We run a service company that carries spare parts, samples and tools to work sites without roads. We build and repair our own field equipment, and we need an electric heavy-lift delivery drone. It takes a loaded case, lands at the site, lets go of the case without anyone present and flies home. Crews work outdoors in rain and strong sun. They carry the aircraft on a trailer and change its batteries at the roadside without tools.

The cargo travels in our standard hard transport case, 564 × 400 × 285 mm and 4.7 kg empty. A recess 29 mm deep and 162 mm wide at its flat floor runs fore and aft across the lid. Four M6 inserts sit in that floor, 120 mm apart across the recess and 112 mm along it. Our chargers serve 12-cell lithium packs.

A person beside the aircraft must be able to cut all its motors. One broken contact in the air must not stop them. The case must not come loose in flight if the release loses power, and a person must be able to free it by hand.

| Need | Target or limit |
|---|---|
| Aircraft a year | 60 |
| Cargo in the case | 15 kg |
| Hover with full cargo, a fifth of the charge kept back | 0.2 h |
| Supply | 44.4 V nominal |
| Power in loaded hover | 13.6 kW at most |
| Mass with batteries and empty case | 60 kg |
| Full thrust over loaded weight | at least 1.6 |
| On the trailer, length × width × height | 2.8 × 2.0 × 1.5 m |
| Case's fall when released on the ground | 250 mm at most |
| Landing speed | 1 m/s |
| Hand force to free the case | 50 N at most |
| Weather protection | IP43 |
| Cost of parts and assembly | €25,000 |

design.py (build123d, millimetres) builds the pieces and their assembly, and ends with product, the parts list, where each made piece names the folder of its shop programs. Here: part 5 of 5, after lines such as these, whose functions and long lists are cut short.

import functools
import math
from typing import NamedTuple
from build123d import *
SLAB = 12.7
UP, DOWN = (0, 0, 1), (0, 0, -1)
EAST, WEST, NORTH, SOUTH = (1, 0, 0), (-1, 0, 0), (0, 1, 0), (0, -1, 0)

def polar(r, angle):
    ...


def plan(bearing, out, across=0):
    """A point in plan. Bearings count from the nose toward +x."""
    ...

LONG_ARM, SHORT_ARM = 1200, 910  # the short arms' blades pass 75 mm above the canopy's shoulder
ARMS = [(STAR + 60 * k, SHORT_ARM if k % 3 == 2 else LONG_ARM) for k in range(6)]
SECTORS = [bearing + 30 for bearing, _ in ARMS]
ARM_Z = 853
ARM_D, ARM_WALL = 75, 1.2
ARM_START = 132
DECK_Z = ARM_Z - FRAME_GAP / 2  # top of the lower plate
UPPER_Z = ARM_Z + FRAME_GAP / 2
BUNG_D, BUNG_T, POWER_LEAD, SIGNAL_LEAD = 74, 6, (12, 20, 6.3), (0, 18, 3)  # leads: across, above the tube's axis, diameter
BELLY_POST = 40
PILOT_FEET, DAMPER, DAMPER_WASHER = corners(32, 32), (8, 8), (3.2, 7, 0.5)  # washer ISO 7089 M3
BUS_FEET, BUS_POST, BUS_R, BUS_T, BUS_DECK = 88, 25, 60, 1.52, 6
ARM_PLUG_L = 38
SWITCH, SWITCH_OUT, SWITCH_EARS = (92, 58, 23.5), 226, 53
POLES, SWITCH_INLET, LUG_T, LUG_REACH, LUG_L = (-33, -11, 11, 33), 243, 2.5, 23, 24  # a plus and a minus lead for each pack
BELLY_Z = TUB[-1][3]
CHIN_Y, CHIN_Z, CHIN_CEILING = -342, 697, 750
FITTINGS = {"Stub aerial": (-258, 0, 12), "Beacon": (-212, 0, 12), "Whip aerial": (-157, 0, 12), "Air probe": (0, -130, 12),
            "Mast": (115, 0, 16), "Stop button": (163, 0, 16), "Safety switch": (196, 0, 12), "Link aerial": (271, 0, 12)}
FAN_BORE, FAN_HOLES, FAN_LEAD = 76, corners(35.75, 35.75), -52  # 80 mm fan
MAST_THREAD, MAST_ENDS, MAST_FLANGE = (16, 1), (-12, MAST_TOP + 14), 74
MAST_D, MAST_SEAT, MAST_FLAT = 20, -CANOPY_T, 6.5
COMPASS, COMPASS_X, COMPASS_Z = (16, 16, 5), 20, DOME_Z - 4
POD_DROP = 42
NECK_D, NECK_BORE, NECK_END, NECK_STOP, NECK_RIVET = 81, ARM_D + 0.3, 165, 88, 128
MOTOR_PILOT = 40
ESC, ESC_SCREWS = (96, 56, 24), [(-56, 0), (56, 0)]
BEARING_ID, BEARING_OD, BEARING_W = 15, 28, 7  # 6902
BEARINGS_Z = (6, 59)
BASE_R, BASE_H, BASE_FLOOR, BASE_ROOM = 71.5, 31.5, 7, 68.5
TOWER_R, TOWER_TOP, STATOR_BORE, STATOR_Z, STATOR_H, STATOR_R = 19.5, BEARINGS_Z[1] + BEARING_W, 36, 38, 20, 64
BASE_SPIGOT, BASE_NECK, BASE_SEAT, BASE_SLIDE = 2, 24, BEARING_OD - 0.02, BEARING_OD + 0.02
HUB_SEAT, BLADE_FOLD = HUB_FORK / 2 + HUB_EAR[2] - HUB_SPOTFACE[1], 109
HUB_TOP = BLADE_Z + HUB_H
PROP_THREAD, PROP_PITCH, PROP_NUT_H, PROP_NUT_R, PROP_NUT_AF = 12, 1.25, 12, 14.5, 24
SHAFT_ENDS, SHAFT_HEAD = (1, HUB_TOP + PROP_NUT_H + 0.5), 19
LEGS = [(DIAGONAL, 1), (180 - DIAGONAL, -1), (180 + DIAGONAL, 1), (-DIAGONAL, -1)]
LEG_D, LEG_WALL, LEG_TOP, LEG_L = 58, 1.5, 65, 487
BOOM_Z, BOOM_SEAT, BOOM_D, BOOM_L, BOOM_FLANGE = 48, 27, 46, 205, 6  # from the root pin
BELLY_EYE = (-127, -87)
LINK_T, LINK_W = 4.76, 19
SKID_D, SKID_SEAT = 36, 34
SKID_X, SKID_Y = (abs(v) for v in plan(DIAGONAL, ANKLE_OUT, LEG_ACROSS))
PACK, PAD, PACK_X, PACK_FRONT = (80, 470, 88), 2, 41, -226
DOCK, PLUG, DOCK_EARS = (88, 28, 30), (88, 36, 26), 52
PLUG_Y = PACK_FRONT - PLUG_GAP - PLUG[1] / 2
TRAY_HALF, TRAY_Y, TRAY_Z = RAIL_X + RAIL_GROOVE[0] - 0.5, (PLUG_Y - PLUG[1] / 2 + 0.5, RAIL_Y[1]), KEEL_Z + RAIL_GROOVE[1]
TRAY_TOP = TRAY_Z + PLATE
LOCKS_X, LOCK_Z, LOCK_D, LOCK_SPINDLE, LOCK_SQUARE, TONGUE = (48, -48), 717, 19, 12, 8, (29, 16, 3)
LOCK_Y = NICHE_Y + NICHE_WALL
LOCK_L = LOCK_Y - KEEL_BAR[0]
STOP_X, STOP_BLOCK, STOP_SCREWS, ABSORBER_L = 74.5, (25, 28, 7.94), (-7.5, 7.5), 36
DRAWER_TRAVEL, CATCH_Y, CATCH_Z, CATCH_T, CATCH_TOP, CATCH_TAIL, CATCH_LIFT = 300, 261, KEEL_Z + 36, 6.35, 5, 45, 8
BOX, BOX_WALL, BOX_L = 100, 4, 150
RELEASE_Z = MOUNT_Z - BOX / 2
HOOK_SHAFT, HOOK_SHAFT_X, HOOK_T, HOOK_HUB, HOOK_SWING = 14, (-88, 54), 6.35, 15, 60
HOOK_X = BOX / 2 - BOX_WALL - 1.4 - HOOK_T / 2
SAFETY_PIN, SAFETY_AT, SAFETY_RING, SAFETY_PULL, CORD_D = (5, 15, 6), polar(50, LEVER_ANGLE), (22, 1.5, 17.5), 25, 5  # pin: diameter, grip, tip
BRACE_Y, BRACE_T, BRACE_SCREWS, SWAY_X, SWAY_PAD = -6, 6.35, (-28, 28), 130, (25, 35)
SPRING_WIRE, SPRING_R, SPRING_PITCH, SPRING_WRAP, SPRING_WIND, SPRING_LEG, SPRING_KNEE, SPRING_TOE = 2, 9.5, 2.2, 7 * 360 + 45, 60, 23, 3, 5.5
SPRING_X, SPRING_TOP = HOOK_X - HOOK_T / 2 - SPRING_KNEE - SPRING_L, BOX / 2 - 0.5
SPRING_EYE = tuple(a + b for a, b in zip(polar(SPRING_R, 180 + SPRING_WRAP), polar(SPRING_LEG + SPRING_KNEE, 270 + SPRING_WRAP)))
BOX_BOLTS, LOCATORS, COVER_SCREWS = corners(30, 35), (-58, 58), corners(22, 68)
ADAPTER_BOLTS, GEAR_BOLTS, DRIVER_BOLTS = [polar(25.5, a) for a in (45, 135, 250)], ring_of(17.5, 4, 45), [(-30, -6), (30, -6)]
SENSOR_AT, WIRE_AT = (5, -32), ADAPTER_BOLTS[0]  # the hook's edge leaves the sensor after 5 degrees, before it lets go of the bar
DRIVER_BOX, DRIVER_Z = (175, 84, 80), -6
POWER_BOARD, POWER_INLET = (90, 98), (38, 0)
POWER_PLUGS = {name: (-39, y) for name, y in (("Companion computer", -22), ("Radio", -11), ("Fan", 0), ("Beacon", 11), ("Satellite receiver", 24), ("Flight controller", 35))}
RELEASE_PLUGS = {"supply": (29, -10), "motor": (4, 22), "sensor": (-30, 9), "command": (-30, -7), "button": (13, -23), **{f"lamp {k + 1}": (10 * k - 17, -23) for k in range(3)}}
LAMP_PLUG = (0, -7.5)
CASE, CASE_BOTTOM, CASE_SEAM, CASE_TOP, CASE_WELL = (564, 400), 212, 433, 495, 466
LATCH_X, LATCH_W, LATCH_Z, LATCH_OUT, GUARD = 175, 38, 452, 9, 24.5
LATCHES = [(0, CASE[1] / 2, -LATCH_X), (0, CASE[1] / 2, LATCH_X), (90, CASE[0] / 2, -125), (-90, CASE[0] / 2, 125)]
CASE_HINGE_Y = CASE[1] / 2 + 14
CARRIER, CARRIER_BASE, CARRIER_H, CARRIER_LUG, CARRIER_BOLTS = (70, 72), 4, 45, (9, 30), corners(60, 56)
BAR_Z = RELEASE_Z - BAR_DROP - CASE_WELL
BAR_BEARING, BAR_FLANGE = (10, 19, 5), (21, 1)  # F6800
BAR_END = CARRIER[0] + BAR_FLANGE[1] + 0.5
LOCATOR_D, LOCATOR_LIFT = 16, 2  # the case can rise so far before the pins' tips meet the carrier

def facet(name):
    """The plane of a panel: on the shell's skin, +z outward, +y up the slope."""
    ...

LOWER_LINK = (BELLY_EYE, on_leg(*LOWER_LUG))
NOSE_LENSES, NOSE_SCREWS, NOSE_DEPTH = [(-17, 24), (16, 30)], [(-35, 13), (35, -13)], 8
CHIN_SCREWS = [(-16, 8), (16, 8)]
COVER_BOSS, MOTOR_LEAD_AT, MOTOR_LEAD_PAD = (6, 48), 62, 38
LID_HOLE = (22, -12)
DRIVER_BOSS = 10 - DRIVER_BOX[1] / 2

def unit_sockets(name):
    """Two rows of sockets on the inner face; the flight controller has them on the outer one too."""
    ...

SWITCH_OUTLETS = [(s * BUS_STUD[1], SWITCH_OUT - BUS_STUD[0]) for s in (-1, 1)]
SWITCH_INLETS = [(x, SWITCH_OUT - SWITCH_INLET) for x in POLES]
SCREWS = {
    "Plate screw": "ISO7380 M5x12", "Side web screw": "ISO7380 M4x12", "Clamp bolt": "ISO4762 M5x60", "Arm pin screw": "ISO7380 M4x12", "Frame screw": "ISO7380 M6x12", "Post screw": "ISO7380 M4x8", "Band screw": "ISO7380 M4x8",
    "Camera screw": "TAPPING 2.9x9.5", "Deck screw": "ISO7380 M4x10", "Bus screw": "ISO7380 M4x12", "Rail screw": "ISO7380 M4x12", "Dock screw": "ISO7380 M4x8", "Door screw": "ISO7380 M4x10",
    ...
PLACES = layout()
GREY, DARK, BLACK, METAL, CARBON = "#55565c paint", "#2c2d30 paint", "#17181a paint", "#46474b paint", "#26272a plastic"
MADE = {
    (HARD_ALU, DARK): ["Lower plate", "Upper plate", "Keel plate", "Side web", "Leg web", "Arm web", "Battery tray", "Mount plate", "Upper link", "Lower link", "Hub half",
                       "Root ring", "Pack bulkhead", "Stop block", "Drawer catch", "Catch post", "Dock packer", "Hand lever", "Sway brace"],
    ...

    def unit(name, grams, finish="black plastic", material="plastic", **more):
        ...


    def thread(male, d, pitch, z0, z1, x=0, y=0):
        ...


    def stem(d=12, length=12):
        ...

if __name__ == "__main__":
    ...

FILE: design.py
    def carbon_tube(d, wall_t, length):
        return unit(f"carbon fibre tube {d} x {wall_t} x {length:.0f}", round(math.pi * (d - wall_t) * wall_t * length * 0.00155), CARBON, "carbon fibre")

    CASE_NAME, GEAR_MOTOR = "hard transport case 564 x 400 x 285, polypropylene, with hinged and sealed lid, four over-centre latches, four M6 inserts and foam liner", "planetary gear motor 42 mm, 12 V, 10 rpm, 12 N m, 12 mm shaft, with encoder"
    OUTRUNNER = "frameless brushless outrunner motor kit 128 x 20, 36 slots, 42 poles, 120 KV, 12S, sensorless"
    # Screws in metal are locked: by their nut, by a patch where they touch ASA or come out often, or else by thread lock.
    DRAWER_LOCK = "quarter-turn compression lock with wing handle and detent, M19x1 housing, 23 grip"
    LOCKS = {**dict.fromkeys(["Fan screw", "Root bolt"], ""), **dict.fromkeys(["Pod cap screw", "Roof post screw", "Isolator screw", "Terminal screw", "Long terminal screw"], " with nylon patch")}
    BOUGHT = {
        **{name: {"bought": size + LOCKS.get(name, "" if "TAPPING" in size else " with thread lock"), "finish": "stainless steel"} for name, size in SCREWS.items()},
        "Fan nut": {"bought": "ISO10511 M4"}, "Blade spring": {"bought": "DIN137 M8", "finish": "stainless steel"}, "Absorber nut": {"bought": "ISO4035 M8x1"},
        "Damper washer": {"bought": "ISO7089 M3"}, "Pad washer": {"bought": "ISO7089 M6"},
        "Blade nut": unit("all-metal lock nut DIN 980 V M6, 10", 2.5, "zinc steel", "steel", threads=[thread(False, 6, 1, 0, 6)]),
        "Neck washer": unit("hardened thick washer 6.4 x 12 x 3", 1.9, "zinc steel", "steel"),
        "Blade washer": unit("glass-filled PTFE washer 8.2 x 22 x 0.5", 0.4, "white plastic", "PTFE"),
        "Terminal washer": unit("conical spring washer DIN 6796 M8", 3, "stainless steel", "stainless steel"),
        "Small clinch nut": {"bought": "CLINCH M3", "finish": "stainless steel"}, "Clinch nut": {"bought": "CLINCH M4", "finish": "stainless steel"},  # the hardened kind, for 7075
        "Sensor nut": {"bought": "ISO4035 M8x1"}, "Root nut": {"bought": "ISO7040 M8"}, "Foot insert": {"bought": "INSERT M6x12"},
        "Clip insert": {"bought": "INSERT M4x6"}, "Belly washer": {"bought": "ISO7089 M6"},
        "Blade bolt": unit("shoulder screw 8 x 20, M6, ISO 7379, 12.9, zinc flake coated to ISO 10683", 15, "zinc steel", "alloy steel 12.9", threads=[thread(True, 6, 1, -2.6, -11)]),
        "Wave washer": unit("wave spring washer for a 28 mm bearing seat, 27.6 x 23 x 0.3, 40 N", 0.4, "bright steel", "spring steel", flexible=True),
        "Shock absorber": unit("miniature shock absorber M8x1, 6 mm stroke, 3 J", 12, "blackened steel", "steel", threads=[thread(True, 8, 1, 1, ABSORBER_L)]),
        "Catch buffer": unit("rubber buffer mount 15 x 15 M4, stud 10 mm and tapped hole", 7.6, "black rubber", "rubber", threads=[thread(True, 4, 0.7, 0, -10)]),
        "Catch bush": unit("flanged spacer bush 5.3 x 8 x 7, flange 12 x 1", 2.3, "stainless steel", "stainless steel"),
        "Sway pad": unit("rubber buffer 25 x 35 M6, one tapped hole, 65 N/mm", 30, "black rubber", "rubber", threads=[thread(False, 6, 1, SWAY_PAD[1], SWAY_PAD[1] - 6)]),
        "Safety pin": unit("detent pin 5 x 15 with ring, stainless, 12 kN double shear", 5.6, "stainless steel", "stainless steel 304"),
        "Drawer lock": unit(DRAWER_LOCK, 8, "black plastic", "PA6-GF30", threads=[thread(True, LOCK_D, 1, 0, 1 - LOCK_L)]),
        "Lock wing": unit(DRAWER_LOCK, 22, "black paint", "zinc", threads=[thread(False, 5, 0.8, 0.2 - LOCK_L - TONGUE[2], 11 - LOCK_L)]),
        "Lock nut": unit("thin panel nut M19x1, hexagon 24", 2, "black plastic", "PA6-GF30", threads=[thread(False, LOCK_D, 1, 0, 4)]),
        "Lock tongue": unit("flat cam 29 x 16 x 3 with 8 mm square, for a quarter-turn lock", 12, "stainless steel", "stainless steel"),
        **{f"Bar bearing {name} ring": unit("BEARING F6800-2RS, flanged, 10 x 19 x 5, stainless", grams, "stainless steel", "stainless steel") for name, grams in (("outer", 4), ("inner", 2))},
        "Coupling pin": unit("hardened dowel pin ISO8734 5 x 35", 5, "stainless steel", "stainless steel 420"), "Hook pin": unit("spring pin ISO8752 3 x 30", 1, "stainless steel", "stainless steel"),
        "Bearing outer ring": {"bought": "BEARING 6902"}, "Bearing inner ring": {"bought": "BEARING 6902"},
        "Bell shim": unit("spacer ring 15 x 19 x 2", 2, "stainless steel", "stainless steel"),
        "Large washer": unit("large washer DIN440 M6, 22 x 2", 5, "stainless steel", "stainless steel"),
        "Pod rivet": unit("blind rivet 4 x 8", 1, "stainless steel", "stainless steel", set=True),
        "Panel nut": unit("thin panel nut M12x1, hexagon 15", 2, "nickel", "brass", threads=[thread(False, 12, 1, 0, 2.5)]),
        "Large panel nut": unit("thin panel nut M16x1, hexagon 19", 2, "nickel", "brass", threads=[thread(False, 16, 1, 0, 2.5)]),
        "Belly post": unit("hexagon standoff M6 x 40, male-female", 9, "aluminium", "aluminium", threads=[thread(True, 6, 1, 0, -12), thread(False, 6, 1, BELLY_POST, BELLY_POST - 15)]),
        "Bus post": unit("hexagon standoff M4 x 25, male-female", 3, "aluminium", "aluminium", threads=[thread(True, 4, 0.7, 0, -8), thread(False, 4, 0.7, BUS_POST, BUS_POST - 10)]),
        "Grommet": unit("push-in cable grommet for a 12 mm hole, 10 long", 1, "black rubber", "rubber EPDM"),
        "Split grommet": unit("split push-in grommet for a 12 mm hole and a 3 mm cable", 1, "black rubber", "rubber EPDM"),
        **{name: unit(f"self-adhesive closed-cell foam strip {size}, 2,900 long", 10, "black foam", "foam") for name, size in (("Canopy seal", "3.5 x 6"), ("Tub seal", "5 x 8"))},
        **{name: unit(f"self-adhesive water-repellent vent mesh, {size}", 2, "black fabric", "fabric")
           for name, size in (("Shoulder mesh", "190 x 74"), ("Side mesh", "62 x 112"), ("Intake mesh", "170 x 92"), ("Fan mesh", "86 round"))},
        "Vent patch": unit("self-adhesive water-repellent vent mesh, 12 round", 0.1, "black fabric", "fabric"),
        "Supply fuse": unit("blade fuse 58 V 7.5 A in a holder", 12),
        "Battery pad": unit("self-adhesive foam battery pad 70 x 460 x 2", 9, "dark grey foam", "foam"),
        "Board standoff": unit("hexagon standoff M3 x 8, male-female", 2, "nickel", "brass", threads=[thread(True, 3, 0.5, 0, -6), thread(False, 3, 0.5, 8, 2)]),
        "Flight controller damper": unit("rubber buffer mount 8 x 8 M3, stud and tapped hole", 2, "black rubber", "rubber", threads=[thread(True, 3, 0.5, 0, -4), thread(False, 3, 0.5, DAMPER[1], DAMPER[1] - 3)]),
        "Cargo isolator": unit("grommet vibration isolator 24 x 20 with steel sleeve, groove 16 x 4.8", 14, "black rubber", "rubber EPDM"),
        "Hook bush": unit("flanged plain bush 14 x 16 x 8", 1, "dark grey plastic", "filled pa6 with solid lubricant"),
        "Leg boot": unit("ribbed rubber boot 65 x 80 x 63", 55, "black rubber", "rubber EPDM"),
        "Long arm tube": carbon_tube(ARM_D, ARM_WALL, LONG_ARM - NECK_STOP - ARM_START), "Short arm tube": carbon_tube(ARM_D, ARM_WALL, SHORT_ARM - NECK_STOP - ARM_START),
        "Leg tube": carbon_tube(LEG_D, LEG_WALL, LEG_L), "Boom tube": carbon_tube(BOOM_D, 2, BOOM_L), "Skid tube": {**carbon_tube(SKID_D, 1, 2 * (SKID_Y - SKID_SEAT)), "finish": "#8c8d90 plastic"},
        "Propeller blade CCW": unit("carbon propeller blade 34 x 11 inch with an 8 mm root bush, counter-clockwise", 95, "#3f4044 plastic", "carbon fibre"),
        "Propeller blade CW": unit("carbon propeller blade 34 x 11 inch with an 8 mm root bush, clockwise", 95, "#3f4044 plastic", "carbon fibre"),
        "Motor stator": unit(OUTRUNNER, 760, "copper", "electrical steel and copper"), "Motor magnet ring": unit(OUTRUNNER, 350, "steel", "steel and neodymium"),
        "Speed controller": unit("potted field-oriented speed controller 12S 150 A, CAN", 190, "black paint", "aluminium"),
        "Navigation lamp": unit("LED navigation lamp 12 V 1 W, smoked", 45, "#3a3a3d plastic", "PC"),
        "Battery pack": unit("semi-solid lithium-ion battery pack 12S 44.4 V 40 Ah, 420 A peak, with protection, fuse and thermistor", 6800, "#30343c plastic"),
        "Battery strap": unit("hook-and-loop battery strap 25 x 700", 14, "black fabric", "fabric", flexible=True),
        "Carrying strap": unit("webbing 25 x 205", 5, "black fabric", "fabric", flexible=True),
        **{f"Dock {half}": unit(f"floating blind-mate power connector 60 V, two pairs of contacts of 250 A, 450 A peak each, with signal pins, {half}", grams, "yellow plastic") for half, grams in (("plug", 130), ("socket", 140))},
        "Power switch": unit("solid-state contactor 60 V 400 A, 900 A peak, two battery inputs, two diode-ORed 60 V enable inputs, with pre-charge and current and voltage sensor", 320, "red paint", "aluminium",
                             threads=[thread(False, 8, 1.25, SWITCH[2], SWITCH[2] - 14, x, y) for x, y in SWITCH_OUTLETS + SWITCH_INLETS]),
        "Cable lug": unit("right-angle crimp lug M8 for 35 mm2, with sleeve", 18, "tin", "copper"), "Bus spacer": unit("tinned copper spacer 8.5 x 18 x 7.5", 13, "tin", "copper"),
        "Arm plug": unit("sleeved 7 mm bullet plug pair 60 V 150 A, keyed for its pole, with a solder tag", 11, "yellow plastic", "brass"),
        "Flight controller": unit("flight controller 5 V 3 W, three inertial units, two barometers, two diode-ORed supply inputs", 110, "dark grey paint", "aluminium"),
        "Companion computer": unit("companion computer 12 V 15 W, finned", 240, "black paint", "aluminium"),
        "CAN hub": unit("passive CAN hub, 12 ports", 55), "Radio": unit("data and video radio 2.4 GHz and 900 MHz, 12 V 6 W, with outside aerials", 120, "grey paint", "aluminium"),
        "Satellite receiver": unit("RTK satellite receiver 5 V 1 W", 60), "Satellite aerial": unit("multi-band satellite aerial with ground plane", 120, "white plastic"),
        "Stop receiver": unit("remote stop receiver 868 MHz with hand sender, 20-60 V 1 W, with two normally closed contacts that a coded command opens, fed from either", 60),
        "Hold relay": unit("solid-state relay 60 V 2 A, normally open, 5 V control", 22),
        "Backup converter": unit("DC converter 20-60 V to 5 V, 3 A", 40, "aluminium", "aluminium"),
        "Compass": unit("three-axis compass module 5 V 0.2 W, CAN", 4), "Range finder": unit("sealed laser range finder 5 V 1 W, 50 m, bulkhead M12", 20, threads=stem()),
        "Stereo camera": unit("two-lens obstacle camera 5 V 2 W", 70),
        "Chin camera": unit("ball camera 12 V 4 W", 190, "#222328 plastic", threads=[thread(False, 3, 0.5, CHIN_CEILING - CHIN_Z, CHIN_CEILING - CHIN_Z - 8, x, y) for x, y in CHIN_SCREWS]),
        "Fan": unit("axial fan 80 x 80 x 25, closed corners, 12 V 2 W", 74),
        "Stub aerial": unit("stub aerial 2.4 GHz, bulkhead M12", 35, "#55565a plastic", threads=stem()), "Whip aerial": unit("whip aerial 900 MHz on a swivel base, bulkhead M12", 60, threads=stem()),
        "Link aerial": unit("stub aerial 868 MHz, bulkhead M12", 18, "#46474b plastic", threads=stem()), "Beacon": unit("LED strobe beacon 12 V 3 W, M12", 35, "#c9c9cc plastic", "PC", threads=stem()),
        "Air probe": unit("air temperature probe, M12", 15, "stainless steel", "stainless steel", threads=stem()),
        "Stop button": unit("emergency stop button 16 mm, twist release, 1 NC", 35, threads=stem(16, 30)), "Safety switch": unit("sealed safety push switch 12 mm", 15, "#46474b plastic", threads=stem()),
        "Arming plug": unit("arming key in its socket, M12", 20, "#d9b440 plastic", threads=stem(12, 9)), "Service socket": unit("sealed M12 socket with cap", 14, "nickel", "brass", threads=stem(12, 9)),
        "Master switch": unit("sealed snap-in rocker switch 22 x 44, two poles, 60 V 10 A", 20), "Lamp lens": unit("panel lens 10 mm", 1, "#cfe6e0 plastic", "PC"),
        "Pilot lamp": unit("LED pilot lamp 10 mm, 12 V 15 mA", 3, "#38c0a0 plastic", "PC"), "Release button": unit("panel push button 12 mm, momentary, 2 A", 10, "stainless steel", "stainless steel", threads=stem(12, 16)),

        "Release gear motor": unit(GEAR_MOTOR, 680, "steel", "steel and zinc", threads=[thread(False, 4, 0.7, 0, -8, x, y) for x, y in GEAR_BOLTS]),
        "Release gear motor shaft": unit(GEAR_MOTOR, 25, "steel", "steel C45"),
        "Hook sensor": unit("inductive proximity switch M8x1, 12 V, range 3 mm, NPN open collector, normally open", 10, "stainless steel", "stainless steel", threads=[thread(True, 8, 1, 0, 22)]),
        "Release converter": unit("DC converter 36-60 V to 12 V, 5 A", 85, "aluminium", "aluminium"), "Lanyard tag": unit("safety lanyard tag 48 mm", 14, "#4a4a4d plastic"),
        "Case base": unit(CASE_NAME, 2800, "#3b3b3e plastic", "PP"), "Case lid": unit(CASE_NAME, 1500, "#3b3b3e plastic", "PP", threads=[thread(False, 6, 1, CASE_WELL, CASE_WELL - 14, x, y) for x, y in CARRIER_BOLTS]),
        "Case latch": unit(CASE_NAME, 40, "#4a4a4f plastic", "PA6"), "Case liner": unit(CASE_NAME, 220, "dark grey foam", "foam"),
    }
    PIECES = {name: {"folder": name.lower().replace(" ", "_"), "material": material, "finish": finish} for (material, finish), names in MADE.items() for name in names} | BOUGHT
    PIECES["Motor shaft"]["threads"] = [thread(True, PROP_THREAD, PROP_PITCH, SHAFT_ENDS[1], HUB_TOP - 1)]
    PIECES["Propeller nut"]["threads"] = [thread(False, PROP_THREAD, PROP_PITCH, 0, PROP_NUT_H)]
    PIECES["Mast"]["threads"] = [thread(True, *MAST_THREAD, MAST_ENDS[0], MAST_SEAT - 1.5)]

    # Faces that are held closer than their process's usual band
    TOLERANCES = {"Motor base": {"general": "ISO 2768-mK", "datums": [[BASE_R - 2, 0, 0], [MOTOR_PILOT / 2 - 0.05, 0, -BASE_SPIGOT / 2]],
                                 "features": [{"at": [0, 0, z + BEARING_W / 2], "size": [-0.007, 0.007], "position": 0.03, "ra": 0.8} for z in BEARINGS_Z]},
                  "Motor shaft": {"general": "ISO 2768-fH", "datums": [[SHAFT_HEAD / 2 - 1, 0, BEARINGS_Z[0]]],
                                  "features": [{"at": [BEARING_ID / 2, 0, BEARINGS_Z[0] + BEARING_W / 2], "size": "h6", "ra": 0.8}]},
                  "Carrier bar": {"general": "ISO 2768-fH", "features": [{"at": [BAR_BEARING[0] / 2, 0, s * (BAR_END - 3)], "size": "h6", "ra": 0.8} for s in (1, -1)]}}

    def named(name, share=slice(None)):
        """The copies of a piece: all, a slice, or (k, n), the k-th of n equal shares."""
        count = len(PLACES[name])
        if isinstance(share, tuple):
            share = slice(share[0] * count // share[1], (share[0] + 1) * count // share[1])
        return [f"{name}-{i + 1}" for i in range(count)[share]]

    def join(how, a, b):
        """Each copy of a to the copy of b that it shares a place with."""
        a, b = (named(x) if isinstance(x, str) else x for x in (a, b))
        return [[copy, b[i * len(b) // len(a)], how] for i, copy in enumerate(a)]

    def place_of(copy):
        name, _, number = copy.rpartition("-")
        return PLACES[name][int(number) - 1]

    def way_of(copy, way):
        return [round(v, 5) + 0.0 for v in Vector(way).transform(Plane(place_of(copy)).reverse_transform, is_direction=True)]

    def put(name, share=slice(None), way=UP, travel=60, **more):
        """Steps for these copies, each of which comes along its own axis."""
        steps = {}
        for copy in named(name, share):
            steps.setdefault(tuple(way_of(copy, way)), []).append(copy)
        return [{"put": names, "from": list(side), "travel": travel, **more} for side, names in steps.items()]

    def group(name, steps, way, travel):
        return [{"group": name, "steps": steps}, {"put": ["@" + name], "from": list(way), "travel": travel}]

    def part(first, last=None):
        return slice(first, first + 1 if last is None else last)

    ARM_TUBES = ["Long arm tube-1", "Long arm tube-2", "Short arm tube-1", "Long arm tube-3", "Long arm tube-4", "Short arm tube-2"]
    ANKLES = ["Right ankle-1", "Left ankle-1", "Right ankle-2", "Left ankle-2"]

    def blades_of(k):
        return ("Propeller blade CW" if k % 2 else "Propeller blade CCW"), (k // 2, 3)

    def arm_steps(k):
        mine, low, high = (k, 6), part(2 * k), part(2 * k + 1)

        def bearing(which, way):
            return [{"put": named("Bearing outer ring", which) + named("Bearing inner ring", which), "from": list(way), "travel": 30}]

        bell = group(f"bell {k + 1}", put("Motor bell", mine) + put("Motor magnet ring", mine, DOWN), UP, 90)
        motor = (put("Motor base", mine) + bearing(low, DOWN) + put("Motor shaft", mine, DOWN, 140) + put("Bearing spacer", mine, UP, 130)
                 + put("Wave washer", mine, UP, 90) + [{**bearing(high, UP)[0], "travel": 80}] + put("Motor stator", mine, UP, 100) + put("Bell shim", mine, UP, 70) + bell)
        lined = [{"put": [ARM_TUBES[k]]}] + put("Root ring", high, DOWN, 220) + put("Root ring", low, DOWN, 40) + put("Arm bung", mine, UP, 20)
        return (put("Pod", mine) + group(f"tube {k + 1}", lined, way_of(f"Pod-{k + 1}", WEST), 100) + put("Pod rivet", mine)
                + group(f"motor {k + 1}", motor, UP, 30) + put("Motor screw", mine) + put("Speed controller", mine, DOWN, 80) + put("Controller screw", mine)
                + put("Pod cap", mine, DOWN) + put("Pod cap screw", mine) + put("Navigation lamp", mine, DOWN) + put("Lamp screw", mine))

    def propeller_steps(k):
        mine = (k, 6)
        name, share = blades_of(k)
        stack = (put("Hub half", part(2 * k + 1)) + put("Blade bolt", mine) + put("Blade washer", slice(4 * k, 4 * k + 4, 2)) + put(name, share, DOWN)
                 + put("Blade washer", slice(4 * k + 1, 4 * k + 4, 2), DOWN) + put("Blade spring", mine, DOWN) + put("Hub half", part(2 * k)) + put("Neck washer", mine) + put("Blade nut", mine))
        return group(f"propeller {k + 1}", stack, UP, 60) + put("Hub screw", mine) + put("Propeller nut", mine) + put("Nut set screw", mine)

    def catch_steps(k):
        mine = part(k)
        steps = (put("Catch post", mine) + put("Catch stop screw", mine) + group(f"buffered catch {k + 1}", put("Drawer catch", mine) + put("Catch buffer", mine), way_of(f"Catch bush-{k + 1}", UP), 20)
                 + put("Catch bush", mine) + put("Catch pivot screw", mine))
        return group(f"catch {k + 1}", steps, UP, 40)

    def leg_steps(k):
        mine = (k, 4)
        return (put("Leg sleeve", mine) + put("Strut bush", mine, UP, 70) + put("Leg strut", mine, DOWN, 130)
                + put("Leg tube", mine, UP, 70) + put("Leg collar", mine, UP, 200) + put("Leg boot", mine, UP, 120))

    def gear_steps(side):
        front, rear = (0, 1) if side == 0 else (3, 2)
        steps = put("Skid tube", part(side)) + [{"put": [ANKLES[k]], "from": list(way), "travel": 60} for k, way in ((front, SOUTH), (rear, NORTH))]
        for k in (front, rear):
            steps += group(f"leg {k + 1}", leg_steps(k), way_of(f"Leg strut-{k + 1}", UP), 60)
            steps += put("Foot insert", part(k)) + put("Foot", part(k), DOWN) + put("Large washer", part(k)) + put("Foot screw", part(k))
        return steps

    def vents(name, mesh):
        return [step for k in range(2) for step in group(f"{name.lower()} {k + 1}", put(name, part(k)) + put(mesh, part(k), DOWN, 40), way_of(f"{name}-{k + 1}", UP), 60)]

    canopy = (put("Canopy") + put("Canopy seal", way=DOWN, travel=30)
              + [step for k in range(4) for step in group(f"clip {k + 1}", put("Canopy clip", part(k)) + put("Clip insert", part(k), travel=12), way_of(f"Canopy clip-{k + 1}", (-0.8, 0, -0.6)), 40)]
              + put("Roof plate", way=DOWN, travel=110) + put("Grommet", part(0)) + put("Fan") + put("Fan screw") + put("Fan nut") + put("Fan hood") + put("Hood screw")
              + group("dome", put("Mast") + put("Dome base") + put("Compass") + put("Satellite aerial") + put("Dome", travel=90), UP, 30)
              + [step for name in FITTINGS if name != "Mast" for step in put(name)] + put("Panel nut", part(0, 6)) + put("Large panel nut")
              + vents("Shoulder vent", "Shoulder mesh") + put("Fan mesh") + put("Shoulder recess") + put("Arming plug") + put("Service socket", part(0)) + put("Panel nut", part(6, 8), travel=12)
              + group("lamps", put("Lamp bezel") + put("Lamp lens") + put("Lamp board", way=DOWN) + put("Board screw"), way_of("Lamp bezel-1", UP), 30))
    tub = (put("Tub") + put("Tub clip") + put("Vent patch", part(0, 2)) + put("Range finder") + put("Panel nut", part(10), travel=20)
           + vents("Intake", "Intake mesh") + vents("Side vent", "Side mesh") + put("Switch panel") + put("Master switch") + put("Service socket", part(1, 3)) + put("Panel nut", part(8, 10), travel=12)
           + group("chin", put("Chin bay") + put("Chin camera", way=SOUTH, travel=80) + put("Chin screw"), tuple(facet("chin bay").z_dir), 80))
    drive = (put("Motor adapter") + [{"put": ["Release gear motor-1", "Release gear motor shaft-1"], "from": list(WEST), "travel": 40}] + put("Gear motor screw") + put("Coupling pin"))
    sprung_hook = [{"group": "sprung hook", "steps": put("Cargo hook", part(1)) + put("Hook spring", way=DOWN, travel=20)}, {"put": ["@sprung hook"], "path": [[0, 0, -4.5], [0, 120, 0]]}]
    brace = [{"group": "brace", "steps": put("Sway brace") + put("Pad washer") + put("Sway pad", way=DOWN) + put("Pad screw")}, {"put": ["@brace"], "path": [[0, -25, 0], [0, 0, -120]]}]
    release = (put("Release box") + put("Hook bush", travel=12) + put("Locating pin", way=DOWN) + put("Locating pin screw", travel=110) + put("Cargo hook", part(0), EAST, 120) + sprung_hook
               + group("hook shaft", put("Hook shaft") + put("Hand lever", travel=130) + put("Hook pin", part(2)), WEST, 150) + put("Hook pin", part(0, 2))
               + group("release drive", drive, WEST, 60) + put("Adapter screw", travel=14)
               + put("Motor cover", travel=190) + put("Motor cover screw") + brace + put("Brace screw")
               + put("Driver box", way=EAST) + put("Driver box screw", travel=14) + put("Vent patch", part(2, 4)) + put("Grommet", part(2), travel=12) + put("Hook sensor", travel=30) + put("Sensor nut", travel=24)
               + put("Release board", travel=90) + put("Release converter", travel=90) + put("Driver screw", travel=90) + put("Driver lid") + put("Split grommet", travel=12)
               + group("front cover", put("Front cover") + put("Pilot lamp") + put("Release button") + put("Panel nut", part(11)), SOUTH, 30) + put("Rear cover") + put("Cover screw")
               + group("mount", put("Mount plate") + put("Grommet", part(1)) + put("Cargo isolator"), UP, 30) + put("Box screw") + put("Belly washer"))
    poles = [group(name, put("Bus plate", part(k)) + put("Arm plug", (k, 2), travel=20), way, 30) for k, (name, way) in enumerate((("minus bus", DOWN), ("plus bus", UP)))]
    bus = [poles[0][0], poles[1][0], *put("Bus carrier"), poles[0][1], poles[1][1]]
    door = put("Battery door") + [{"put": [f"Drawer lock-{k}", f"Lock wing-{k}"], "from": list(NORTH), "travel": 30} for k in (1, 2)] + put("Lock nut", travel=30)
    drawer = (put("Battery tray") + put("Clinch nut", part(7, 13)) + put("Pack bulkhead", way=NORTH) + put("Bulkhead screw") + put("Dock plug") + put("Dock screw")
              + group("door", door, NORTH, 50) + put("Door screw", travel=20)
              + [{"put": named("Lock tongue"), "path": [[0, -TONGUE[2] - 0.2, 0], [0, 0, 40]]}] + put("Tongue screw", travel=20)
              + put("Battery pad") + put("Battery pack", travel=100) + put("Battery strap", in_place="threaded") + put("Carrying strap"))
    case = (group("carrier", put("Case carrier") + put("Funnel") + put("Funnel screw"), DOWN, 60) + put("Carrier bar", travel=150)
            + [{"put": [f"Bar bearing outer ring-{k}", f"Bar bearing inner ring-{k}"], "from": list(way), "travel": 20} for k, way in ((1, EAST), (2, WEST))]
            + [{"put": ["Case lid-1", "Case base-1", "Case liner-1", *named("Case latch")], "from": list(DOWN), "travel": 60}]
            + [{"put": [copy], "path": [[0, 0, 20], [0, math.copysign(200, y), 0]]} for copy, (_, y) in zip(named("Carrier bolt"), CARRIER_BOLTS)])
    # Each landing gear and its boom collars are bonded wet and left to cure bolted to the airframe, which is their jig
    ORDER = (put("Lower plate") + put("Clinch nut", part(0, 5)) + put("Band post") + put("Post screw") + put("Tub seal", way=DOWN) + put("Arm clamp", way=NORTH) + put("Side web", way=NORTH, travel=100) + put("Leg web", way=NORTH, travel=100) + put("Arm web", way=NORTH, travel=100)
             + put("Plate screw", part(0, 48)) + put("Side web screw", part(0, 12))
             + put("Hanger", way=DOWN) + put("Leg bracket", way=SOUTH) + put("Frame screw")
             + put("Power switch") + put("Deck screw") + put("Bus spacer") + put("Bus post") + group("bus", bus, UP, 100) + put("Bus screw")
             + put("Terminal shroud") + put("Shroud screw", part(0, 2)) + put("Cable lug") + put("Terminal washer") + put("Terminal screw") + put("Long terminal screw")
             + put("Terminal cover") + put("Shroud screw", part(2, 4))
             + group("upper deck", put("Upper plate") + put("Small clinch nut") + put("Roof post") + put("Roof post screw", part(0, 4)), UP, 30)
             + put("Plate screw", part(48, 84)) + put("Side web screw", part(12, 24)) + put("Arm pin screw", part(0, 6))
             + [step for k in range(2) for step in group(f"band {k + 1}", put("Side band", part(k)) + [s for name in ("Near socket", "Square socket", "Slanted socket") for s in put(name, part(k))]
                                                         + group(f"camera {k + 1}", put("Camera bezel", part(k)) + put("Stereo camera", part(k), DOWN) + put("Camera screw", (k, 2)), (NORTH if k else SOUTH), 50),
                                                         (NORTH if k else SOUTH), 120)] + put("Band screw", part(0, 8))
             + [step for k in range(6) for step in group(f"arm {k + 1}", arm_steps(k), way_of(f"Pod-{k + 1}", EAST), 420)]
             + put("Arm pin screw", part(6, 12)) + put("Clamp bolt", travel=70)
             + group("keel", put("Keel plate") + put("Clinch nut", part(5, 7)) + put("Drawer rail") + put("Rail screw") + catch_steps(0) + catch_steps(1) + put("Catch post screw")
                     + put("Stop block", way=NORTH) + put("Stop block screw") + put("Shock absorber") + put("Absorber nut")
                     + put("Dock packer") + put("Dock socket") + put("Socket screw"), DOWN, 60)
             + put("Belly post") + put("Belly lug", way=SOUTH) + put("Lug screw")
             + group("tub", tub, DOWN, 230) + put("Tub screw") + group("release", release, DOWN, 60) + put("Large washer", part(4, 8)) + put("Isolator screw") + put("Safety pin", travel=SAFETY_PULL) + put("Lanyard tag")
             + put("Boom root") + put("Boom screw") + put("Boom tube") + put("Boom collar", travel=100) + put("Boom cap")
             + [step for side in range(2) for step in group(f"landing gear {side + 1}", gear_steps(side), DOWN, 100)] + put("Root bolt") + put("Root nut", travel=20)
             + [step for k, (_, hand) in enumerate(LEGS) for name in ("Upper link", "Lower link") for step in put(name, part(k), (0, 0, hand), 20)] + put("Link screw", travel=25)
             + put("Flight controller damper") + put("Flight controller") + put("Companion computer") + put("CAN hub") + put("Radio") + put("Satellite receiver") + put("Stop receiver") + put("Backup converter")
             + put("Hold relay") + put("Board standoff") + put("Power board") + put("Unit screw") + put("Damper washer") + put("Damper screw") + put("Power board screw") + put("Supply fuse")
             + group("canopy", canopy, UP, 130) + put("Roof post screw", part(4, 8)) + put("Band screw", part(8, 12), travel=12)
             + group("drawer", drawer, NORTH, 680)  # with its locks open and the catches lifted
             + [step for k in range(6) for step in propeller_steps(k)]
             + case)

    ROTATING = ["Bearing inner ring", "Bearing spacer", "Bell shim", "Motor shaft", "Motor bell", "Motor magnet ring", "Hub half", "Hub screw", "Propeller nut", "Nut set screw",
                "Blade washer", "Blade spring", "Blade bolt", "Neck washer", "Blade nut"]
    BLADES = {f"blade {2 * k + i + 1}": copy for k in range(6) for i, copy in enumerate(named(*blades_of(k)))}
    PAWLS = ["right drawer catch", "left drawer catch"]
    ROTORS = [f"rotor {k + 1}" for k in range(6)]
    CATCHES = [f"case latch {k + 1}" for k in range(4)]
    DRAWER = ["Battery tray", "Pack bulkhead", "Bulkhead screw", "Dock plug", "Dock screw", "Battery pad", "Battery pack", "Battery strap", "Carrying strap", "Battery door", "Door screw", "Drawer lock", "Lock nut"]
    WINGS = ["right drawer lock", "left drawer lock"]
    SPIN = {name: (-1) ** k for k, name in enumerate(ROTORS)}
    DROP = CASE_BOTTOM - 2

    def at(name, x=0, y=0, z=0, copy=0):
        return (PLACES[name][copy] * Pos(x, y, z)).position

    def on_deck(bearing, out, across, z):
        return Vector(*plan(bearing, out, across), z)

    def cable(d, colour, *route, body="frame", start=None):
        """Straight runs between the corners of the route, joined by bends of 3.3 diameters."""
        route = [Vector(point) for point in route]
        ways = [(b - a).normalized() for a, b in zip(route, route[1:])]
        through = [(route[0], ways[0])]
        for corner, before, after in zip(route[1:], ways, ways[1:]):
            reach = max(3.3 * d * math.tan(math.radians(before.get_angle(after)) / 2), 2)
            through += [(corner - before * reach, before), (corner + after * reach, after)]
        through.append((route[-1], ways[-1]))
        return {"d": d, "finish": colour + " rubber",
                "through": [[start if start and k == 0 else body, [round(v, 2) for v in point], [round(v, 4) for v in way]] for k, (point, way) in enumerate(through)]}

    # Each of the following leads from a terminal up to the loom under the roof.
    LOOM, PAIR = UPPER_Z + 53, ((-1, "red"), (1, "black"))

    def rising(*route):
        return [*route, Vector(route[-1].X, route[-1].Y, LOOM)]

    def socket(name, k, pin=0):
        x, y, z = unit_sockets(name)[k]
        return rising(at(name, x, y + pin, z), at(name, x + math.copysign(18 + z / 2, x), y + pin, z))

    def outlet(name, pin=0):
        x, y = POWER_PLUGS[name]
        return rising(at("Power board", x - 1.25 * pin, y, 1.6))

    def under_roof(name, depth=12, x=0):
        return rising(at(name, x, 0, -depth))

    def under_shoulder(name, depth, x=0, y=0):
        end = at(name, x, y + 55, -depth - 13)
        return [at(name, x, y, -depth), at(name, x, y, -depth - 13), Vector(end.X, end.Y, min(end.Z, LOOM))]

    def behind_panel(name, depth, across, copy=0, x=0, y=0):
        return [at(name, x, y, -depth, copy), at(name, x, y, -depth - 20, copy), *rising(on_deck(SECTORS[5], 250, across, DECK_Z - 22))]

    def contactor_tap(x):
        return rising(at("Power switch", x, 0, SWITCH[2]))

    def fuse(k, end):
        return rising(at("Supply fuse", 0, 11 * end, 14, k))

    def past_nose(s, x, *start):
        return [*start, Vector(x, -345 * s, UPPER_Z + 12), Vector(x, -290 * s, UPPER_Z + 12), Vector(x, -255 * s, LOOM)]

    def loom(d, colour, first, second):
        return cable(d, colour, *first, *second[::-1])

    def release_plug(name, *way, pin=0):
        """From a plug of the release board up to the level of the way into the release box."""
        x, y = RELEASE_PLUGS[name]
        return [at("Release board", x + pin, y, 1.6), at("Release board", x + pin, y, WIRE_AT[0] - DRIVER_BOSS), *way]

    def in_box(x, y, z):
        return Vector(x, y, RELEASE_Z + z)

    def through_wall(dy, dz):
        return [in_box(x, WIRE_AT[0] + dy, WIRE_AT[1] + dz) for x in (BOX / 2 + 14, 18)]

    def through_belly(x):
        return [in_box(x, LOCATORS[1], WIRE_AT[1]), Vector(x, LOCATORS[1], BELLY_Z + 22), *rising(on_deck(SECTORS[2], 240, 32 + 2 * x, BELLY_Z + 22))]

    def arm_cables(k):
        bearing, reach = ARMS[k]
        entry, inlet = ARM_START + 25, -ESC[0] / 2
        hub_side = socket("CAN hub", k)[:2]
        drop = on_deck(ARMS[1][0], 100, 7 * k - 17.5, hub_side[1].Z)
        (apart, high, d), level = POWER_LEAD, ARM_Z + SIGNAL_LEAD[1]
        power = [cable(d, colour, at("Arm plug", ARM_PLUG_L, 0, 1, plug), at("Arm plug", ARM_PLUG_L + 15, 0, 1, plug), on_deck(bearing, entry, 10 * s, ARM_Z - 8),
                       at("Pod", -200, apart * s, -POD_DROP, k), *(at("Pod", x, apart * s, high - POD_DROP, k) for x in (-135, inlet))) for s, colour, plug in ((1, "red", k + 6), (-1, "black", k))]
        signal = cable(SIGNAL_LEAD[2], "grey", *hub_side, drop, Vector(drop.X, drop.Y, level), *([] if k == 1 else [on_deck(bearing, 85, 0, level)]), on_deck(bearing, entry, 0, level),
                       on_deck(bearing, reach + inlet, 0, level))
        phases = [cable(5, "black", at("Pod", x, ESC[1] / 2, -18, k), at("Pod", x, y, -18, k), at("Pod", x, y, STATOR_Z - 4, k)) for x, y in (polar(54, a) for a in (80, 90, 100))]
        lamp = [cable(1.4, colour, at("Speed controller", x, 0, -ESC[2], k), at("Navigation lamp", x, 0, 0, k)) for x, colour in ((1, "red"), (-1, "black"))]
        return [*power, signal, *phases, *lamp]

    def pole_cables(k):
        """From a pack to the dock's plug, and on from its socket to the contactor."""
        x, colour, barrel = POLES[k], "red" if k in (0, 3) else "black", at("Cable lug", 0, -LUG_REACH, -LUG_L, k)
        return [cable(9, colour, (x, PACK_FRONT, TRAY_TOP + 76), (x, PACK_FRONT - 30, TRAY_TOP + 76), (x, PACK_FRONT - 30, TRAY_TOP + PLUG[2]), body="battery drawer"),
                cable(11, colour, at("Dock socket", x, 0, DOCK[2]), at("Dock socket", x, 0, DOCK[2] + 19), barrel - (0, 0, 19), barrel)]

    CONVERTER_IN, CONVERTER_OUT = (at("Release converter", *unit_sockets("Release converter")[k]) for k in (2, 1))
    # Rails:
    #   44.4 V, 305 A in hover (830 A peak): each pack - its own pair of dock contacts - its own pair of 35 mm2 leads - contactor - bus plates - six pairs of arm plugs - 8 AWG pairs - speed controllers
    #     - three 10 AWG phases a motor. Each speed controller takes its orders by CAN through the passive hub, and feeds its pod's lamp with 12 V.
    #   44.4 V stop loop: contactor's battery tap - fuse 1 - master switch - arming plug - stop button - stop receiver - contactor's first enable input. On the ground it alone holds the contactor;
    #     opened, it cuts all six drives and the release.
    #   44.4 V hold loop: contactor's bus tap - fuse 4 - hold relay - stop receiver's second contact - contactor's second enable input. The flight controller shuts the relay from lift-off to touch-down,
    #     so in the air no one contact or lead drops the craft. Fed from the switched side, it can hold the contactor but never start it. The radio stop opens both loops.
    #   44.4 V, 2 A: battery tap - fuse 2 - master switch's second pole - power board (fuse, suppressor). Each outlet of that board has a fuse of its own, and each voltage its own kind of plug.
    #   12 V, 4 A, from the power board: companion computer (with the three cameras), radio, fan, beacon.
    #   5 V, 2 A, from the power board: satellite receiver, flight controller (with lamp board, safety switch, air probe, compass, range finder, the packs' thermistors and the contactor's sensor).
    #   5 V, 3 A, second supply of the flight controller: contactor's bus tap - fuse 3 - backup converter.
    #   12 V, 4 A: contactor's bus tap - fuse 5 - release converter - release board - gear motor and its encoder, hook sensor, button, three pilot lamps. The flight controller's arm line switches
    #     the motor driver's supply, and its coded order opens the hooks. The button only asks for that order, which is granted when the craft has landed and its rotors stand.
    CABLES = [
        *(lead for k in range(4) for lead in pole_cables(k)),
        *(cable(2.5, "grey", (x, PACK_FRONT, TRAY_TOP + 48), (x, PLUG_Y, TRAY_TOP + 48), (x, PLUG_Y, TRAY_TOP + PLUG[2]), body="battery drawer") for x in (-PACK_X, PACK_X)),
        *(lead for k in range(6) for lead in arm_cables(k)),
        *(loom(2.5, "red", contactor_tap(x), fuse(k, 1)) for k, x in enumerate((39, 33, 27, 21, 15))),
        *(loom(2.5, "red", fuse(k, -1), behind_panel("Master switch", 18, 14 + 6 * k, x=10 * k - 5, y=-12)) for k in range(2)),
        loom(2.5, "red", behind_panel("Master switch", 18, 58, x=-5, y=12), under_shoulder("Arming plug", 9, -2)),
        loom(2, "red", under_shoulder("Arming plug", 9, 2), under_roof("Stop button", 30, 3)),
        loom(2, "red", under_roof("Stop button", 30, -3), socket("Stop receiver", 0)),
        loom(2, "red", socket("Stop receiver", 1), contactor_tap(8)),
        loom(2, "black", socket("Stop receiver", 2), contactor_tap(-27)),
        loom(2, "red", fuse(3, -1), socket("Hold relay", 0)),
        loom(2, "red", socket("Hold relay", 1), socket("Stop receiver", 4)),
        loom(2, "red", socket("Stop receiver", 5), contactor_tap(2)),
        loom(3, "grey", socket("Flight controller", 13), socket("Hold relay", 2)),
        loom(2.5, "red", behind_panel("Master switch", 18, 52, x=5, y=12), rising(at("Power board", POWER_INLET[0], -2, 1.6))),
        loom(2.5, "black", contactor_tap(-39), rising(at("Power board", POWER_INLET[0], 2, 1.6))),
        loom(2.5, "red", fuse(2, -1), socket("Backup converter", 0)),
        loom(2.5, "black", contactor_tap(-33), socket("Backup converter", 1)),
        loom(3.5, "black", socket("Backup converter", 2), socket("Flight controller", 8)),
        loom(3, "grey", socket("Flight controller", 9), contactor_tap(-8)),
        loom(3, "grey", socket("Flight controller", 10), [at("Dock socket", -DOCK[0] / 2, 0, 22), at("Dock socket", -72, 0, 22), *rising(on_deck(SECTORS[5], 250, 66, DECK_Z - 50))]),
        loom(2.5, "grey", socket("Flight controller", 11), rising(*(at("Compass", x, 0, COMPASS[2] / 2) for x in (-COMPASS[0] / 2, 1.8 - COMPASS_X)))),
        loom(3.5, "black", socket("Flight controller", 12), [at("Range finder", 0, 0, -12), at("Range finder", 0, 0, -28), *rising(on_deck(SECTORS[2], 240, -32, BELLY_Z + 28))]),
        *(loom(3.5, "black", outlet(name), socket(name, 0)) for name in ("Companion computer", "Radio", "Satellite receiver", "Flight controller")),
        *(loom(1.6, colour, outlet("Fan", pin), [at("Fan", 2 * pin, -39.8, 13), at("Fan", 2 * pin, FAN_LEAD, 13), Vector(2 * pin, FAN_LEAD, LOOM)]) for pin, colour in PAIR),
        *(loom(1.6, colour, outlet("Beacon", pin), under_roof("Beacon", x=pin)) for pin, colour in PAIR),
        *(loom(3, "grey", socket("Flight controller", k + 1), socket(name, port)) for k, (name, port) in enumerate((("CAN hub", 7), ("Companion computer", 1), ("Satellite receiver", 1)))),
        loom(3, "grey", socket("Flight controller", 4), under_roof("Safety switch")),
        loom(3, "grey", socket("Flight controller", 5), under_roof("Air probe")),
        *(loom(d, colour, socket("Flight controller", 6, pin), under_shoulder("Lamp board", 0, LAMP_PLUG[0] + pin, LAMP_PLUG[1])) for d, colour, pin in ((1.4, "red", -3), (1.4, "black", -1.4), (2.6, "grey", 2))),
        loom(3.5, "blue", socket("Companion computer", 2), socket("Radio", 1)),
        *(loom(3, "blue", socket("Companion computer", 3 + k), past_nose(s, 14 * s, at("Stereo camera", 14, 0, -NOSE_DEPTH - 18, k), Vector(14 * s, -345 * s, ARM_Z))) for k, s in enumerate((1, -1))),
        loom(3, "blue", socket("Companion computer", 5), past_nose(1, -14, Vector(0, CHIN_Y + 12, CHIN_CEILING), Vector(0, CHIN_Y + 12, CHIN_CEILING + 20), Vector(-14, -345, DECK_Z - 14))),
        loom(3, "blue", socket("Companion computer", 6), under_shoulder("Service socket", 9)),
        *(loom(3, "grey", socket("CAN hub", 8 + k), behind_panel("Service socket", 9, 34 + 8 * k, k + 1)) for k in range(2)),
        *(loom(2.8, "black", socket("Radio", 2 + k), under_roof(name)) for k, name in enumerate(("Stub aerial", "Whip aerial"))),
        loom(2.8, "black", socket("Stop receiver", 3), under_roof("Link aerial")),
        loom(2.8, "black", socket("Satellite receiver", 2), rising(at("Satellite aerial", -1.8))),
        *(loom(2, colour, source, [CONVERTER_IN + (0, 0, dz), CONVERTER_IN + (-20, 0, dz), in_box(BOX / 2 + 70, WIRE_AT[0], 10 + dz), *through_wall(*way), *through_belly(x)])
          for colour, source, dz, way, x in (("red", fuse(4, -1), 1.5, (0.8, 2.8), 3), ("black", contactor_tap(-21), -1.5, (2.9, 1.3), 0.5))),
        loom(3, "grey", socket("Flight controller", 7), release_plug("command", *through_wall(2, -2), *through_belly(-2.8))),
        cable(2.5, "red", CONVERTER_OUT, CONVERTER_OUT - Vector(11, 0, 0), CONVERTER_OUT + Vector(-11, 30, 0), *(at("Release board", *RELEASE_PLUGS["supply"], z) for z in (37, 1.6))),
        cable(2.5, "black", at("Hook sensor", 0, 0, 26), at("Hook sensor", 0, 0, 42), at("Release board", *RELEASE_PLUGS["sensor"], 26), at("Release board", *RELEASE_PLUGS["sensor"], 1.6)),
        cable(3, "black", *release_plug("motor"), at("Driver lid", *LID_HOLE, -16), at("Driver lid", *LID_HOLE, 45), in_box(-BOX / 2 - MOTOR_LEAD_AT, DRIVER_BOX[1] / 2 + 45, 0),
              at("Motor cover", 0, -26.5, MOTOR_LEAD_AT), at("Motor cover", 0, -26.5, 170), at("Motor cover", 0, -16, 170)),
        *(cable(1, colour, *release_plug(plug, *through_wall(-2.5 + pin / 2, 2 * k - 3), pin=pin), in_box(pin, -22, WIRE_AT[1]), at(name, pin, 0, -depth - 16, copy), at(name, pin, 0, -depth, copy))
          for pin, colour in PAIR
          for k, (plug, name, copy, depth) in enumerate([*((f"lamp {i + 1}", "Pilot lamp", i, 14) for i in range(3)), ("button", "Release button", 0, 16)])),
        # bonding leads, with a ring terminal under the screw at each end of the lower link
        *(cable(4, "black", *(at("Belly lug", x, y, hand * (SLAB / 2 + LINK_T + 2.2), k) for x, y in ((BELLY_EYE[0] + 7, BELLY_EYE[1]), (-84, BELLY_EYE[1]), (-62, -128), (-18, -140), (-8, -104), (LOWER_LINK[1][0] - 6, LOWER_LINK[1][1] + 3.5))))
          for k, (_, hand) in enumerate(LEGS)),
        # the red lanyard is tied to the safety pin's ring
        cable(CORD_D, "#b03038", at("Safety pin", SAFETY_RING[1] / 2, 0, SAFETY_RING[2] + SAFETY_RING[0] / 2), in_box(-88, -80, 15), in_box(-70, -150, -18),
              at("Lanyard tag", 0, 44, 0), at("Lanyard tag", 0, 24, 0), start="safety pin"),
    ]

    product = {
        "name": "Heavy-lift delivery drone, hexacopter",
        "yearly": 60,
        "pieces": PIECES,
        "bodies": {"frame": ["Lower plate-1"],
                   **{name: [copy for piece in ROTATING for copy in named(piece, (k, 6))] for k, name in enumerate(ROTORS)},
                   **{name: [copy] for name, copy in BLADES.items()},
                   "release drive": ["Release gear motor shaft-1", "Coupling pin-1"],
                   "hooks": ["Hook shaft-1", "Hand lever-1", *named("Cargo hook"), *named("Hook pin")],
                   "safety pin": ["Safety pin-1"],
                   **{name: [f"Drawer catch-{k + 1}", f"Catch buffer-{k + 1}"] for k, name in enumerate(PAWLS)},
                   "battery drawer": [copy for name in DRAWER for copy in named(name)] + named("Clinch nut", part(7, 13)),
                   **{name: [f"{piece}-{k + 1}" for piece in ("Lock wing", "Lock tongue", "Tongue screw")] for k, name in enumerate(WINGS)},
                   "case lid": [copy for name in ("Case lid", "Case carrier", "Bar bearing outer ring", "Funnel", "Funnel screw", "Carrier bolt") for copy in named(name)],
                   "carrier bar": ["Carrier bar-1", *named("Bar bearing inner ring")],
                   "case base": ["Case base-1", "Case liner-1"],
                   **{name: [f"Case latch-{k + 1}"] for k, name in enumerate(CATCHES)}},
        "joins": [*join("glue", ARM_TUBES, "Pod"), *join("glue", "Motor stator", "Motor base"), *join("glue", "Motor magnet ring", "Motor bell"), *join("press", named("Bearing outer ring")[::2], "Motor base"),
                  *join("clamp", "Arm clamp", ARM_TUBES), *join("glue", "Root ring", ARM_TUBES), *join("glue", "Arm bung", ARM_TUBES),
                  *(pair for name in ("Near socket", "Square socket", "Slanted socket", "Camera bezel") for pair in join("glue", name, "Side band")),
                  *(pair for name in ("Shoulder vent", "Shoulder recess", "Lamp bezel", "Canopy seal", "Canopy clip") for pair in join("glue", name, "Canopy")),
                  *(pair for name in ("Intake", "Side vent", "Switch panel", "Chin bay", "Tub clip") for pair in join("glue", name, "Tub")),
                  *join("glue", "Tub seal", "Lower plate"), *join("press", "Clip insert", "Canopy clip"), *join("glue", "Vent patch", ["Tub-1", "Driver box-1"]),
                  *join("glue", "Lamp lens", "Lamp bezel"), *join("glue", "Pilot lamp", "Front cover"), *join("snap", "Master switch", "Switch panel"),
                  *join("glue", "Dome base", "Mast"), *join("glue", "Dome", "Dome base"), *join("glue", "Satellite aerial", "Dome base"), *join("glue", "Compass", "Dome base"),
                  *join("glue", "Bus plate", "Bus carrier"), *join("solder", "Arm plug", "Bus plate"),
                  *join("tie", "Battery strap", "Battery pack"), *join("tie", "Battery strap", "Battery tray"), *join("sew", named("Battery strap", part(1, 3)), "Carrying strap"),
                  *join("glue", "Boom tube", "Boom root"), *join("glue", "Boom collar", "Boom tube"), *join("glue", "Boom cap", "Boom tube"),
                  *(pair for name in ("Leg collar", "Leg sleeve") for pair in join("glue", name, "Leg tube")), *join("press", "Leg boot", "Leg collar"),
                  *join("glue", "Strut bush", "Leg sleeve"), *join("glue", "Leg strut", "Strut bush"), *join("glue", "Leg strut", "Leg sleeve"),
                  *join("glue", "Leg strut", ANKLES), *join("glue", ANKLES, "Skid tube"), *join("press", "Foot insert", ANKLES),
                  *join("press", "Hook bush", "Release box"), *join("glue", "Coupling pin", "Release gear motor shaft"), *join("press", "Split grommet", ["Driver lid-1", "Motor cover-1"]),
                  *join("press", "Bar bearing outer ring", "Case carrier"),
                  *join("press", "Grommet", ["Roof plate-1", "Mount plate-1", "Release box-1"]), *join("glue", "Battery pad", "Battery tray"), *join("glue", "Supply fuse", "Upper plate"),
                  *join("press", "Hook pin", [*named("Cargo hook"), "Hand lever-1"]), *join("press", "Hook pin", "Hook shaft"), *join("press", "Small clinch nut", "Upper plate"),
                  *join("press", "Clinch nut", ["Lower plate-1"] * 5 + ["Keel plate-1"] * 2 + ["Battery tray-1"] * 6),
                  *join("glue", "Shoulder mesh", "Shoulder vent"), *join("glue", "Side mesh", "Side vent"), *join("glue", "Intake mesh", "Intake"), *join("glue", "Fan mesh", "Roof plate"), *join("snap", "Cargo isolator", "Mount plate")],
        "joints": [*({"name": name, "type": "hinge", "on": "frame", "moves": name, "at": [*plan(*ARMS[k]), ARM_Z + POD_DROP + STATOR_Z], "axis": UP} for k, name in enumerate(ROTORS)),
                   *({"name": name, "type": "hinge", "on": ROTORS[k // 2], "moves": name, "at": list(at("Blade bolt", copy=k)), "axis": UP, "range": [-BLADE_FOLD, BLADE_FOLD],
                      "holds_by": [f"Blade washer-{2 * k + 2}", copy]} for k, (name, copy) in enumerate(BLADES.items())),
                   {"name": "safety pin", "type": "slide", "on": "frame", "moves": "safety pin", "at": list(at("Safety pin")), "axis": WEST, "range": [0, SAFETY_PULL], "loose": True},
                   *({"name": name, "type": "hinge", "on": "frame", "moves": name, "at": list(at("Drawer catch", copy=k)), "axis": WEST, "range": [0, CATCH_LIFT], "holds_by": "hand"}
                     for k, name in enumerate(PAWLS)),
                   {"name": "cargo release", "type": "hinge", "on": "frame", "moves": "release drive", "at": [0, 0, RELEASE_Z], "axis": EAST, "range": [0, HOOK_SWING]},
                   {"name": "cargo hooks", "type": "hinge", "on": "frame", "moves": "hooks", "at": [0, 0, RELEASE_Z], "axis": EAST, "range": [0, HOOK_SWING]},
                   {"name": "battery drawer", "type": "slide", "on": "frame", "moves": "battery drawer", "at": [0, 0, TRAY_Z], "axis": NORTH, "range": [0, DRAWER_TRAVEL],
                    "after": {name: 90 for name in WINGS}, "holds_by": ["Lock tongue-1", "Keel plate-1"]},
                   *({"name": name, "type": "hinge", "on": "battery drawer", "moves": name, "at": [x, LOCK_Y, LOCK_Z], "axis": NORTH if x > 0 else SOUTH, "range": [0, 90],
                      "holds_by": [f"Drawer lock-{k + 1}", f"Lock wing-{k + 1}"]} for k, (name, x) in enumerate(zip(WINGS, LOCKS_X))),
                   # once let go, the case leaves its two pins and falls free
                   {"name": "case drop", "type": "slide", "on": "frame", "moves": "case lid", "at": [0, 0, CASE_WELL + CARRIER_H], "axis": DOWN, "range": [-LOCATOR_LIFT, DROP], "comes_out": True},
                   {"name": "carrier bar", "type": "hinge", "on": "case lid", "moves": "carrier bar", "at": [0, 0, CASE_WELL + BAR_Z], "axis": EAST},
                   *({"name": name, "type": "hinge", "on": "case lid", "moves": name, "at": [*plan(bearing, out + LATCH_OUT, across), LATCH_Z], "axis": [*polar(-1, bearing), 0], "range": [0, 60],
                      "holds_by": [f"Case latch-{k + 1}", "Case base-1"]} for k, (name, (bearing, out, across)) in enumerate(zip(CATCHES, LATCHES))),
                   {"name": "case hinge", "type": "hinge", "on": "case lid", "moves": "case base", "at": [0, CASE_HINGE_Y, CASE_SEAM], "axis": EAST, "range": [0, 100],
                    "after": {name: 60 for name in CATCHES}, "holds_by": ["Case latch-1", "Case base-1"]}],
        "stops": [{"joint": "cargo hooks", "at": 0, "between": ["Cargo hook-1", "Release box-1"]},
                  {"joint": "case drop", "at": -LOCATOR_LIFT, "between": ["Locating pin-1", "Case carrier-1"]},
                  {"joint": "battery drawer", "at": 0, "between": ["Pack bulkhead-1", "Stop block-1"]},
                  {"joint": "battery drawer", "at": DRAWER_TRAVEL, "between": ["Pack bulkhead-1", "Catch buffer-1"]},
                  *({"joint": name, "at": angle, "between": [f"Drawer catch-{k + 1}", f"{other}-{k + 1}"]}
                    for k, name in enumerate(PAWLS) for angle, other in ((0, "Drawer rail"), (CATCH_LIFT, "Catch stop screw")))],
        "followers": [{"joint": "cargo hooks", "between": ["Hook shaft-1", "Coupling pin-1"], "toward": -1},
                      {"joint": "case drop", "between": ["Carrier bar-1", "Cargo hook-1"], "toward": 1}],
        "springs": [{"copy": "Hook spring-1", "from": ["frame", [SPRING_X, -SPRING_R, RELEASE_Z + SPRING_TOP]],
                     "to": ["hooks", [HOOK_X - HOOK_T / 2 + SPRING_TOE, SPRING_EYE[0], RELEASE_Z + SPRING_EYE[1]]]}],
        "bends": [[pad, "Case lid-1"] for pad in named("Sway pad")],

        # A rotor hovers the loaded craft with 137 N at 3,010 rpm and 6.0 N m, and gives 250 N at 11 N m.
        # With the pads' 100 N on the lid, the hooks need 3.2 N m to open under 1.2 times the rated load, and 3.6 N m with the parcel at one end of the case.
        "drives": [*({"joint": name, "by": [f"Motor stator-{k + 1}", f"Motor magnet ring-{k + 1}"], "rated": 6.5, "peak": 11, "speed": 26400} for k, name in enumerate(ROTORS)),
                   {"joint": "cargo release", "by": ["Release gear motor-1", "Release gear motor shaft-1"], "rated": 12, "peak": 18, "speed": 60}],
        "tools": [{"on": "Case base-1", "at": [0, 0, CASE_BOTTOM + 8], "payload_kg": 15}],
        "balances": True,
        "tolerances": TOLERANCES,
        "cables": CABLES,
        "order": ORDER,
        "show": [{"move": {"safety pin": SAFETY_PULL}, "seconds": 0.5},
                 {"move": {name: 1080 * way for name, way in SPIN.items()}, "seconds": 2, "steady": True},
                 {"move": {"cargo release": HOOK_SWING, **{name: 1800 * way for name, way in SPIN.items()}}, "seconds": 1.8},
                 {"move": {name: 2880 * way for name, way in SPIN.items()}, "seconds": 2, "steady": True}],
        "spec": {"grams": 60000, "volts": 44.4, "watts": 13600, "run_hours": 0.2, "ip": 43, "use": "outdoor"},
    }
